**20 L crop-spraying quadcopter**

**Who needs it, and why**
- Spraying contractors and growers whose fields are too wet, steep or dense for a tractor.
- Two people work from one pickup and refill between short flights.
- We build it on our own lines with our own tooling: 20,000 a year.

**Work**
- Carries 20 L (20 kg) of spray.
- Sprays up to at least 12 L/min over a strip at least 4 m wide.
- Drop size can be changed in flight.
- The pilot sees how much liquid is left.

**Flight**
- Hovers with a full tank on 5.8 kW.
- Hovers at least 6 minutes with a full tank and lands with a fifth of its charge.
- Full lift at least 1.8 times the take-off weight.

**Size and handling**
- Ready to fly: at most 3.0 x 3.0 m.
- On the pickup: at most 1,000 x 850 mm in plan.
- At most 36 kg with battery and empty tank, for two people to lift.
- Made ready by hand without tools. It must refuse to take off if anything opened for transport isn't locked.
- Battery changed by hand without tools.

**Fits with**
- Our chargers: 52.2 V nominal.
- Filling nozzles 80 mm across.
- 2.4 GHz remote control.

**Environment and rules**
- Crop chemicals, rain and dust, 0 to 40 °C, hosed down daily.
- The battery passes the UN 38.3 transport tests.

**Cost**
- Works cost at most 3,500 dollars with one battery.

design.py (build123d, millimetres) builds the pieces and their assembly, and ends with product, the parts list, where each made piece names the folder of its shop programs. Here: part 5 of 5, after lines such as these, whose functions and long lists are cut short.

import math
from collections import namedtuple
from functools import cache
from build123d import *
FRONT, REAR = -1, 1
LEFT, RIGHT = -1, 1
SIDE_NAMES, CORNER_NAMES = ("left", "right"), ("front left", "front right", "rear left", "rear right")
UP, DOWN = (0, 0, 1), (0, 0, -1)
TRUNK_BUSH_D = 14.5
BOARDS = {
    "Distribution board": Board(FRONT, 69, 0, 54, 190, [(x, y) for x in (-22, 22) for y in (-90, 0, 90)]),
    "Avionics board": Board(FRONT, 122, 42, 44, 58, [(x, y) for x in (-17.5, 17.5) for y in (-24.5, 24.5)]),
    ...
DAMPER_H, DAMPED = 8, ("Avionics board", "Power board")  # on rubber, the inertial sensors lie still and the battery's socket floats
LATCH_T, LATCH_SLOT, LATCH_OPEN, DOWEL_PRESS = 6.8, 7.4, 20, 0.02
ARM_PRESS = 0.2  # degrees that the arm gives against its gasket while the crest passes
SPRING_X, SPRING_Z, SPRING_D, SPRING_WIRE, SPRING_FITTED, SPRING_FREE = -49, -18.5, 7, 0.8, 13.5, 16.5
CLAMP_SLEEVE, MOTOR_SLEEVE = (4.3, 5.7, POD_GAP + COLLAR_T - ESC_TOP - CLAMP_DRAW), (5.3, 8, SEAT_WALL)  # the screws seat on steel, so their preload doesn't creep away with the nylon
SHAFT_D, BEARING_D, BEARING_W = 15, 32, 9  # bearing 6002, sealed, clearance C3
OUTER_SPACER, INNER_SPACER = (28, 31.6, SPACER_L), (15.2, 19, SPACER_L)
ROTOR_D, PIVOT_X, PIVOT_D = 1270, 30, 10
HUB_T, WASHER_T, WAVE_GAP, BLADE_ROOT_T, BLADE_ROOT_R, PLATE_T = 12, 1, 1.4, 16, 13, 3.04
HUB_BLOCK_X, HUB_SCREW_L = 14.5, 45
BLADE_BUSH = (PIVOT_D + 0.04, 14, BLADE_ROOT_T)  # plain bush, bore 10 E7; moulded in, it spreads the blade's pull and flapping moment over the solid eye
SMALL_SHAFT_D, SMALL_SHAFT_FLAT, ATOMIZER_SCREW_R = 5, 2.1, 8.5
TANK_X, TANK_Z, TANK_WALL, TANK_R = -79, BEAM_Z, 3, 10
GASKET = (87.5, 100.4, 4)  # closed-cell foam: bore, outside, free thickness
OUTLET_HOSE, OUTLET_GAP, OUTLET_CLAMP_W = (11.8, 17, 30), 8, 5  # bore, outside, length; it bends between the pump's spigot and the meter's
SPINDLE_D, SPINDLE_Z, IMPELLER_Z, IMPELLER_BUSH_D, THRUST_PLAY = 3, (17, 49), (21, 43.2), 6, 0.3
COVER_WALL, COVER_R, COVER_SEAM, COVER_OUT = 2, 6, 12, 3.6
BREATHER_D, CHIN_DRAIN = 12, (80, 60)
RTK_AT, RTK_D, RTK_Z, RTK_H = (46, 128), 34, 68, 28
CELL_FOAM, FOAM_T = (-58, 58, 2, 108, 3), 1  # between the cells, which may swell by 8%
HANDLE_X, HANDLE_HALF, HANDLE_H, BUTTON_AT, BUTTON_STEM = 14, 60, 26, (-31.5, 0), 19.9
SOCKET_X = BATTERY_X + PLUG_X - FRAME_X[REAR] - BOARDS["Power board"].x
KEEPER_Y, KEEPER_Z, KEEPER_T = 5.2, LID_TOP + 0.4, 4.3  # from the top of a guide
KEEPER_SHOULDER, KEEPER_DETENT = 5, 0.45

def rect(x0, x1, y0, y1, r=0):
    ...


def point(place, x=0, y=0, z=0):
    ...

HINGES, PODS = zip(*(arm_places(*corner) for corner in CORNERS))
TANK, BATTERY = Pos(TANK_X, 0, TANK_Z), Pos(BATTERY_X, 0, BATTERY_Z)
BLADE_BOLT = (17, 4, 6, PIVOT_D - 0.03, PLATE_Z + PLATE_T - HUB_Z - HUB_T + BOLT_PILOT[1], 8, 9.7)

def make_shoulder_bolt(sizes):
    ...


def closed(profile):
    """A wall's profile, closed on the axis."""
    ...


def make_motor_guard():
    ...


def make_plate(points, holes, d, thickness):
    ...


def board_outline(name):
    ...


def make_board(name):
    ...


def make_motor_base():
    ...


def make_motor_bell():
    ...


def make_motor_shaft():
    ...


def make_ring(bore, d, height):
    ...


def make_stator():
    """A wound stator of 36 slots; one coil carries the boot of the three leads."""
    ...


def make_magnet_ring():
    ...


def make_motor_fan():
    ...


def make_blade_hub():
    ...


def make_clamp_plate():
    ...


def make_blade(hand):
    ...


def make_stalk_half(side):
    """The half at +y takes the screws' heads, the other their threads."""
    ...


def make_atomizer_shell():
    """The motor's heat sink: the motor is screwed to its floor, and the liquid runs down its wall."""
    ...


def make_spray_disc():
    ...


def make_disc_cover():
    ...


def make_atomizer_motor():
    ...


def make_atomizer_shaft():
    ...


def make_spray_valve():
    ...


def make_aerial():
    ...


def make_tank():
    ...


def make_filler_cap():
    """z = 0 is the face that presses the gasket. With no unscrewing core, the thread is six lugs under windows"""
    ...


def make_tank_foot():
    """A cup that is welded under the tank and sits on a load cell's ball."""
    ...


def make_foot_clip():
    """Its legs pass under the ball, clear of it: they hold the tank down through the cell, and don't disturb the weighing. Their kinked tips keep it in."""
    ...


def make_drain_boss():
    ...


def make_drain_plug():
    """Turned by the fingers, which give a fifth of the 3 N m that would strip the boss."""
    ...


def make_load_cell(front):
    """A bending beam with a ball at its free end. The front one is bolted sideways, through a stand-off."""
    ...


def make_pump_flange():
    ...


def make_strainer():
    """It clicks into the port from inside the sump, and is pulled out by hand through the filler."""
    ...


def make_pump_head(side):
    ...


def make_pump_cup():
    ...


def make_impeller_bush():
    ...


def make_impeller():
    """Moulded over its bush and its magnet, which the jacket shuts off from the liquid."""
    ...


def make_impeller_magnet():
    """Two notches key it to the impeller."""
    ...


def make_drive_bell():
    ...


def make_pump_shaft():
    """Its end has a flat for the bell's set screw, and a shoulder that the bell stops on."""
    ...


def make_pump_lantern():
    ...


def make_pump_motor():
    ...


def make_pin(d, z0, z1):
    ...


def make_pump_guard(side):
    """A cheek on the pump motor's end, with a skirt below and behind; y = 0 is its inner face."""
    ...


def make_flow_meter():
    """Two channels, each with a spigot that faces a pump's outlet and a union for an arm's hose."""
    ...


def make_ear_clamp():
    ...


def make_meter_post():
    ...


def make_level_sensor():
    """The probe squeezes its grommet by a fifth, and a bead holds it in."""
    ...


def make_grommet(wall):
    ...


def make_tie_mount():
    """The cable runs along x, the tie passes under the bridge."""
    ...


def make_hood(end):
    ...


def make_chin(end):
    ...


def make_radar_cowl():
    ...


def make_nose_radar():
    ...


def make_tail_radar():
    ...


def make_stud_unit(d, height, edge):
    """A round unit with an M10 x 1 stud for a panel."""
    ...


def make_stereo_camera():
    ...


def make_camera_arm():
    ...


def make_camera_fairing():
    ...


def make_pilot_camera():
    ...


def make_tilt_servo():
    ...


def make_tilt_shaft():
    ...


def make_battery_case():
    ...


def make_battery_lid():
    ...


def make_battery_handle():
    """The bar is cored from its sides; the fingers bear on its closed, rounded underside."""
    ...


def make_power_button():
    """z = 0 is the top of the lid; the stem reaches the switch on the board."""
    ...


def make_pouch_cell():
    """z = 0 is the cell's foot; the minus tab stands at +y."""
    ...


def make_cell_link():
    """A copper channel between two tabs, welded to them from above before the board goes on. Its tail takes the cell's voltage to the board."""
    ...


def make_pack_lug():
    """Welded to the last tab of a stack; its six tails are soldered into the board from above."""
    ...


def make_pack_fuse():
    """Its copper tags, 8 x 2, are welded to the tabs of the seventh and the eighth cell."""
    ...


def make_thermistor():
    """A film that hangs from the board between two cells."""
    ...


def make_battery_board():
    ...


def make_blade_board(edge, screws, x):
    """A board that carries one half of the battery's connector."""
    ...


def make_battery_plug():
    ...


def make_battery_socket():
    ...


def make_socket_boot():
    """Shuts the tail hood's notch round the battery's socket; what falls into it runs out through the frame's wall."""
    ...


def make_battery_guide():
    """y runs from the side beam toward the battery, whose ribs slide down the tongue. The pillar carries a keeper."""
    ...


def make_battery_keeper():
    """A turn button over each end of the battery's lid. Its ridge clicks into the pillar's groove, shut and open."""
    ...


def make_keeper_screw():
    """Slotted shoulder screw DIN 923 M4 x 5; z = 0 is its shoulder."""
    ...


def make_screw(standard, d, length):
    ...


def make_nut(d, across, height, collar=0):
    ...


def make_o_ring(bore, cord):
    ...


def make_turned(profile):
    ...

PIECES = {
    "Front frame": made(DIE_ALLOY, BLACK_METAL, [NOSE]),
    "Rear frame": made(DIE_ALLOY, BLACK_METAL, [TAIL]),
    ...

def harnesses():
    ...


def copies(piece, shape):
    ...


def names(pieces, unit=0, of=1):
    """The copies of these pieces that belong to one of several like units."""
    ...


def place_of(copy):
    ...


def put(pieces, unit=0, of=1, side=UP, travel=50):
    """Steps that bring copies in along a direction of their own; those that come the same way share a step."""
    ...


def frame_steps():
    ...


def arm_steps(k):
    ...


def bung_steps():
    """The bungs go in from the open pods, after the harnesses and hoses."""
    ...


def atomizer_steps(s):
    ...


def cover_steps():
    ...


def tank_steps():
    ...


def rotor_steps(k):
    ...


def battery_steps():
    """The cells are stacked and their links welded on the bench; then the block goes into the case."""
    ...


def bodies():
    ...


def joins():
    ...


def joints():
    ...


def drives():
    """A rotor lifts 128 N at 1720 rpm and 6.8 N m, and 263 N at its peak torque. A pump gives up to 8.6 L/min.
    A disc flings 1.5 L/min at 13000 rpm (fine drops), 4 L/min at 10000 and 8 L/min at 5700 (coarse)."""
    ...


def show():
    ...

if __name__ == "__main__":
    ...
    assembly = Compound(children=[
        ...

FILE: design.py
        *copies("Status lens", make_turned(closed([(2.97, -3), (2.97, 0), (4, 0), (4, 1), (3, 2)]))),  # Status lens
        *copies("Motor guard", make_motor_guard()),  # Motor guard
        *copies("Guard screw", make_screw("TAPPING", 3.5, 13)),  # Guard screw
        *copies("Motor base", make_motor_base()),  # Motor base
        *copies("Motor screw", make_screw("ISO4762", 5, 14)),  # Motor screw
        *copies("Motor washer", make_ring(5.3, 10, 1)),  # Motor washer
        *copies("Motor sleeve", make_ring(*MOTOR_SLEEVE)),  # Motor sleeve
        *copies("Stator", make_stator()),  # Stator
        *copies("Magnet ring", make_magnet_ring()),  # Magnet ring
        *copies("Bearing outer", make_ring(20.6, BEARING_D, BEARING_W)),  # Bearing outer
        *copies("Bearing inner", make_ring(SHAFT_D, 20.4, BEARING_W)),  # Bearing inner
        *copies("Bearing spacer", make_ring(*OUTER_SPACER)),  # Bearing spacer
        *copies("Shaft spacer", make_ring(*INNER_SPACER)),  # Shaft spacer
        *copies("Motor bell", make_motor_bell()),  # Motor bell
        *copies("Motor shaft", make_motor_shaft()),  # Motor shaft
        *copies("Shaft washer", make_ring(6.4, 18, 1.6)),  # Shaft washer
        *copies("Shaft screw", make_screw("ISO7380", 6, 12)),  # Shaft screw
        *copies("Motor fan", make_motor_fan()),  # Motor fan
        *copies("Fan screw", make_screw("ISO7380", 3, 8)),  # Fan screw
        *copies("Blade hub", make_blade_hub()),  # Blade hub
        *copies("Clamp plate", make_clamp_plate()),  # Clamp plate
        *copies("Hub screw", make_screw("ISO4762", 4, HUB_SCREW_L)),  # Hub screw
        *copies("Clockwise blade", make_blade(-1)),  # Clockwise blade
        *copies("Anticlockwise blade", make_blade(1)),  # Anticlockwise blade
        *copies("Blade bush", make_ring(*BLADE_BUSH)),  # Blade bush
        *copies("Blade washer", make_ring(PIVOT_D + 0.2, 28, WASHER_T)),  # Blade washer
        *copies("Blade spring", make_ring(10.5, 18, WAVE_GAP)),  # Blade spring
        *copies("Blade bolt", make_shoulder_bolt(BLADE_BOLT)),  # Blade bolt
        *copies("Aerial", make_aerial()),  # Aerial
        *copies("Aerial screw", make_screw("TAPPING", 2.9, 9.5)),  # Aerial screw
        *copies("Stalk cover", make_stalk_half(RIGHT)),  # Stalk cover
        *copies("Stalk body", make_stalk_half(LEFT)),  # Stalk body
        *copies("Stalk screw", make_screw("TAPPING", 2.9, 9.5)),  # Stalk screw
        *copies("Stalk flange screw", make_screw("TAPPING", 2.9, 13)),  # Stalk flange screw
        *copies("Spray valve", make_spray_valve()),  # Spray valve
        *copies("Valve seal", make_o_ring(6.2, 1)),  # Valve seal
        *copies("Atomizer shell", make_atomizer_shell()),  # Atomizer shell
        *copies("Atomizer motor", make_atomizer_motor()),  # Atomizer motor
        *copies("Atomizer shaft", make_atomizer_shaft()),  # Atomizer shaft
        *copies("Shaft seal", make_ring(SMALL_SHAFT_D, 10.25, 3)),  # Shaft seal
        *copies("Atomizer screw", make_screw("ISO7380", 3, 8)),  # Atomizer screw
        *copies("Spray disc", make_spray_disc()),  # Spray disc
        *copies("Disc cover", make_disc_cover()),  # Disc cover
        *copies("Disc nut", make_nut(4, 7, 3.2, 5)),  # Disc nut
        *copies("Front load cell", make_load_cell(True)),  # Front load cell
        *copies("Rear load cell", make_load_cell(False)),  # Rear load cell
        *copies("Front cell screw", make_screw("ISO7380", 5, 40)),  # Front cell screw
        *copies("Rear cell screw", make_screw("ISO7380", 5, 25)),  # Rear cell screw
        *copies("Tank", make_tank()),  # Tank
        *copies("Tank foot", make_tank_foot()),  # Tank foot
        *copies("Foot clip", make_foot_clip()),  # Foot clip
        *copies("Drain boss", make_drain_boss()),  # Drain boss
        *copies("Drain seal", make_o_ring(10, 2)),  # Drain seal
        *copies("Drain plug", make_drain_plug()),  # Drain plug
        *copies("Filler cap", make_filler_cap()),  # Filler cap
        *copies("Cap gasket", make_ring(*GASKET)),  # Cap gasket
        *copies("Cap vent", make_turned(closed([(5.5, -2), (6.5, 0), (6, 0), (6, 3), (10, 3), (10, 8, 2)]))),  # Cap vent
        *copies("Sensor grommet", make_grommet(TANK_WALL)),  # Sensor grommet
        *copies("Level sensor", make_level_sensor()),  # Level sensor
        *copies("Pump flange", make_pump_flange()),  # Pump flange
        *copies("Pump insert", make_turned([(1.5, 0), (2, 0), (2, -6), (1.5, -6)])),  # Pump insert
        *copies("Strainer", make_strainer()),  # Strainer
        *copies("Inlet seal", make_o_ring(21.5, 2)),  # Inlet seal
        *copies("Left pump head", make_pump_head(LEFT)),  # Left pump head
        *copies("Right pump head", make_pump_head(RIGHT)),  # Right pump head
        *copies("Cup seal", make_o_ring(38.3, 2)),  # Cup seal
        *copies("Pump cup", make_pump_cup()),  # Pump cup
        *copies("Pump spindle", make_pin(SPINDLE_D, *SPINDLE_Z)),  # Pump spindle
        *copies("Thrust washer", make_ring(SPINDLE_D + 0.1, 6.4, 1)),  # Thrust washer
        *copies("Impeller", make_impeller()),  # Impeller
        *copies("Impeller bush", make_impeller_bush()),  # Impeller bush
        *copies("Impeller magnet", make_impeller_magnet()),  # Impeller magnet
        *copies("Drive magnet", make_ring(26.4, 33.94, 10)),  # Drive magnet
        *copies("Drive bell", make_drive_bell()),  # Drive bell
        *copies("Bell set screw", make_screw("ISO4026", 3, 5)),  # Bell set screw
        *copies("Pump lantern", make_pump_lantern()),  # Pump lantern
        *copies("Pump motor", make_pump_motor()),  # Pump motor
        *copies("Pump shaft", make_pump_shaft()),  # Pump shaft
        *copies("Pump motor screw", make_screw("ISO7380", 3, 8)),  # Pump motor screw
        *copies("Pump screw", make_screw("ISO4762", 3, 30)),  # Pump screw
        *copies("Left pump guard", make_pump_guard(LEFT)),  # Left pump guard
        *copies("Right pump guard", make_pump_guard(RIGHT)),  # Right pump guard
        *copies("Pump guard screw", make_screw("ISO7380", 3, 8)),  # Pump guard screw
        *copies("Outlet hose", make_ring(*OUTLET_HOSE)),  # Outlet hose
        *copies("Outlet clamp", make_ear_clamp()),  # Outlet clamp
        *copies("Flow meter", make_flow_meter()),  # Flow meter
        *copies("Meter post", make_meter_post()),  # Meter post
        *copies("Meter screw", make_screw("TAPPING", 3.5, 13)),  # Meter screw
        *copies("Distribution board", make_board("Distribution board")),  # Distribution board
        *copies("Avionics board", make_board("Avionics board")),  # Avionics board
        *copies("Radio board", make_board("Radio board")),  # Radio board
        *copies("Power board", make_blade_board(board_outline("Power board"), BOARDS["Power board"].screws, SOCKET_X)),  # Power board
        *copies("Spray board", make_board("Spray board")),  # Spray board
        *copies("Board damper", make_turned([(0, -5), (1.5, -5), (1.5, 0), (3.5, 0), (3.5, DAMPER_H), (1.5, DAMPER_H), (1.5, 3), (0, 3)])),  # Board damper
        *copies("Board screw", make_screw("ISO7380", 3, 6)),  # Board screw
        *copies("Floor grommet", make_grommet(3)),  # Floor grommet

        *copies("Wall grommet", make_grommet(3)),  # Wall grommet
        *copies("Trunk bush", make_turned([(6.4, -4.5), (TRUNK_BUSH_D / 2 - 0.04, -4.5), (TRUNK_BUSH_D / 2 - 0.04, 0), (8.5, 0), (8.5, 1), (7.2, 1), (6.4, 0)])),  # Trunk bush
        *copies("Tie mount", make_tie_mount()),  # Tie mount
        *copies("Nose hood", make_hood(FRONT)),  # Nose hood
        *copies("Tail hood", make_hood(REAR)),  # Tail hood
        *copies("Nose chin", make_chin(FRONT)),  # Nose chin
        *copies("Tail chin", make_chin(REAR)),  # Tail chin
        *copies("Tail breather", make_turned(closed([(3.5, -4), (4.5, -COVER_WALL), (4, -COVER_WALL), (4, 0), (BREATHER_D / 2, 0), (BREATHER_D / 2, 9, 2)]))),  # Tail breather
        *copies("Hood screw", make_screw("ISO7380", 4, 10)),  # Hood screw
        *copies("Chin screw", make_screw("ISO7380", 4, 8)),  # Chin screw
        *copies("Radar cowl", make_radar_cowl()),  # Radar cowl
        *copies("Nose radar", make_nose_radar()),  # Nose radar
        *copies("Nose radar screw", make_screw("ISO7380", 3, 10)),  # Nose radar screw
        *copies("Tail radar", make_tail_radar()),  # Tail radar
        *copies("Tail radar screw", make_screw("ISO7380", 4, 10)),  # Tail radar screw
        *copies("Stereo camera", make_stereo_camera()),  # Stereo camera
        *copies("Stereo screw", make_screw("ISO7380", 3, 8)),  # Stereo screw
        *copies("Headlamp", make_stud_unit(22, 6, 3)),  # Headlamp
        *copies("Lamp nut", make_nut(10, 16, 5)),  # Lamp nut
        *copies("RTK aerial", make_stud_unit(RTK_D, RTK_H, 3)),  # RTK aerial
        *copies("RTK nut", make_nut(10, 16, 5)),  # RTK nut
        *copies("Camera arm", make_camera_arm()),  # Camera arm
        *copies("Camera fairing", make_camera_fairing()),  # Camera fairing
        *copies("Fairing screw", make_screw("TAPPING", 3.5, 13)),  # Fairing screw
        *copies("Tilt servo", make_tilt_servo()),  # Tilt servo
        *copies("Tilt shaft", make_tilt_shaft()),  # Tilt shaft
        *copies("Servo screw", make_screw("ISO7380", 3, 8)),  # Servo screw
        *copies("Pilot camera", make_pilot_camera()),  # Pilot camera
        *copies("Camera set screw", make_screw("ISO4026", 3, 8)),  # Camera set screw
        *copies("Battery guide", make_battery_guide()),  # Battery guide
        *copies("Guide screw", make_screw("ISO7380", 4, 8)),  # Guide screw
        *copies("Battery socket", make_battery_socket()),  # Battery socket
        *copies("Socket boot", make_socket_boot()),  # Socket boot
        *copies("Battery plug", make_battery_plug()),  # Battery plug
        *copies("Battery case", make_battery_case()),  # Battery case
        *copies("Pouch cell", make_pouch_cell()),  # Pouch cell
        *copies("Cell foam", make_plate(rect(*CELL_FOAM), [], 0, FOAM_T)),  # Cell foam
        *copies("Cell link", make_cell_link()),  # Cell link
        *copies("Pack lug", make_pack_lug()),  # Pack lug
        *copies("Battery board", make_battery_board()),  # Battery board
        *copies("Pack fuse", make_pack_fuse()),  # Pack fuse
        *copies("Cell thermistor", make_thermistor()),  # Cell thermistor
        *copies("Battery board screw", make_screw("TAPPING", 2.9, 8)),  # Battery board screw
        *copies("Battery lid", make_battery_lid()),  # Battery lid
        *copies("Lid screw", make_screw("TAPPING", 3.5, 16)),  # Lid screw
        *copies("Battery handle", make_battery_handle()),  # Battery handle
        *copies("Handle screw", make_screw("TAPPING", 3.5, 16)),  # Handle screw
        *copies("Power button", make_power_button()),  # Power button
        *copies("Battery keeper", make_battery_keeper()),  # Battery keeper
        *copies("Keeper insert", make_turned([(2, 0), (2.5, 0), (2.5, -8), (2, -8)])),  # Keeper insert
        *copies("Keeper washer", make_ring(5.7, 8.5, KEEPER_SHOULDER - KEEPER_T)),  # Keeper washer
        *copies("Keeper screw", make_keeper_screw()),  # Keeper screw
    ])

    product = {
        "name": "Crop-spraying quadcopter, 20 L",
        "yearly": 20000,
        "pieces": {name: {**({} if "bought" in piece else {"folder": name.lower().replace(" ", "_")}), **{key: value for key, value in piece.items() if key != "places"}}
                   for name, piece in PIECES.items()},
        "bodies": bodies(),
        "joins": joins(),
        "joints": joints(),
        "drives": drives(),
        "stops": [{"joint": f"{corner} {part}", "at": at, "between": names(pair, k, 4)} for k, corner in enumerate(CORNER_NAMES)
                  for part, at, pair in (("arm", -ARM_PRESS, "Arm socket, Hinge gasket"), ("latch", 0, "Latch lever, Catch pin"), ("latch", LATCH_OPEN, "Latch lever, Hinge root"))]
        + [{"joint": "battery", "at": 0, "between": ["Battery case-1", "Battery guide-1"]}],
        "springs": [{"copy": f"Latch spring-{k + 1}", "from": ["frame", point(hinge, SPRING_X, 0, SPRING_Z)], "to": [f"{corner} latch", point(hinge, SPRING_X, 0, SPRING_Z + SPRING_FITTED)]}
                    for k, (corner, hinge) in enumerate(zip(CORNER_NAMES, HINGES))],
        "bends": [names("Keeper washer, Battery keeper", s, 2) for s in range(2)],
        "limbs": [{"name": "button", "of": "Power button-1", "box": [[-4.3, -4.3, -BUTTON_STEM - 0.1], [4.3, 4.3, 2.1]], "at": point(place_of("Power button-1"), -4.4, 0, 1), "axis": (0, 1, 0), "range": [0, 7]}],
        "order": [*frame_steps(), *(step for k in range(4) for step in arm_steps(k)), *bung_steps(), *put("Motor guard", side=DOWN, travel=80), *put("Guard screw", travel=60),
                  *put("Aerial", side=DOWN), *put("Aerial screw"), *atomizer_steps(0), *atomizer_steps(1), *tank_steps(), *cover_steps(),
                  *(step for k in range(4) for step in rotor_steps(k)), *battery_steps()],
        "harnesses": harnesses(),
        "show": show(),
        "balances": True,  # in flight; on the ground it stands on its skids
        "tools": [{"on": "Tank-1", "at": point(TANK, -20, 0, 20), "payload_kg": 20}],
        "carries": [{"on": ["Tank-1"], "newtons": 196}],
        "spec": {"grams": 32000, "volts": 52.2, "watts": 5800, "loads": [{"on": "Blade hub-3", "newtons": 263, "way": UP}]},
    }
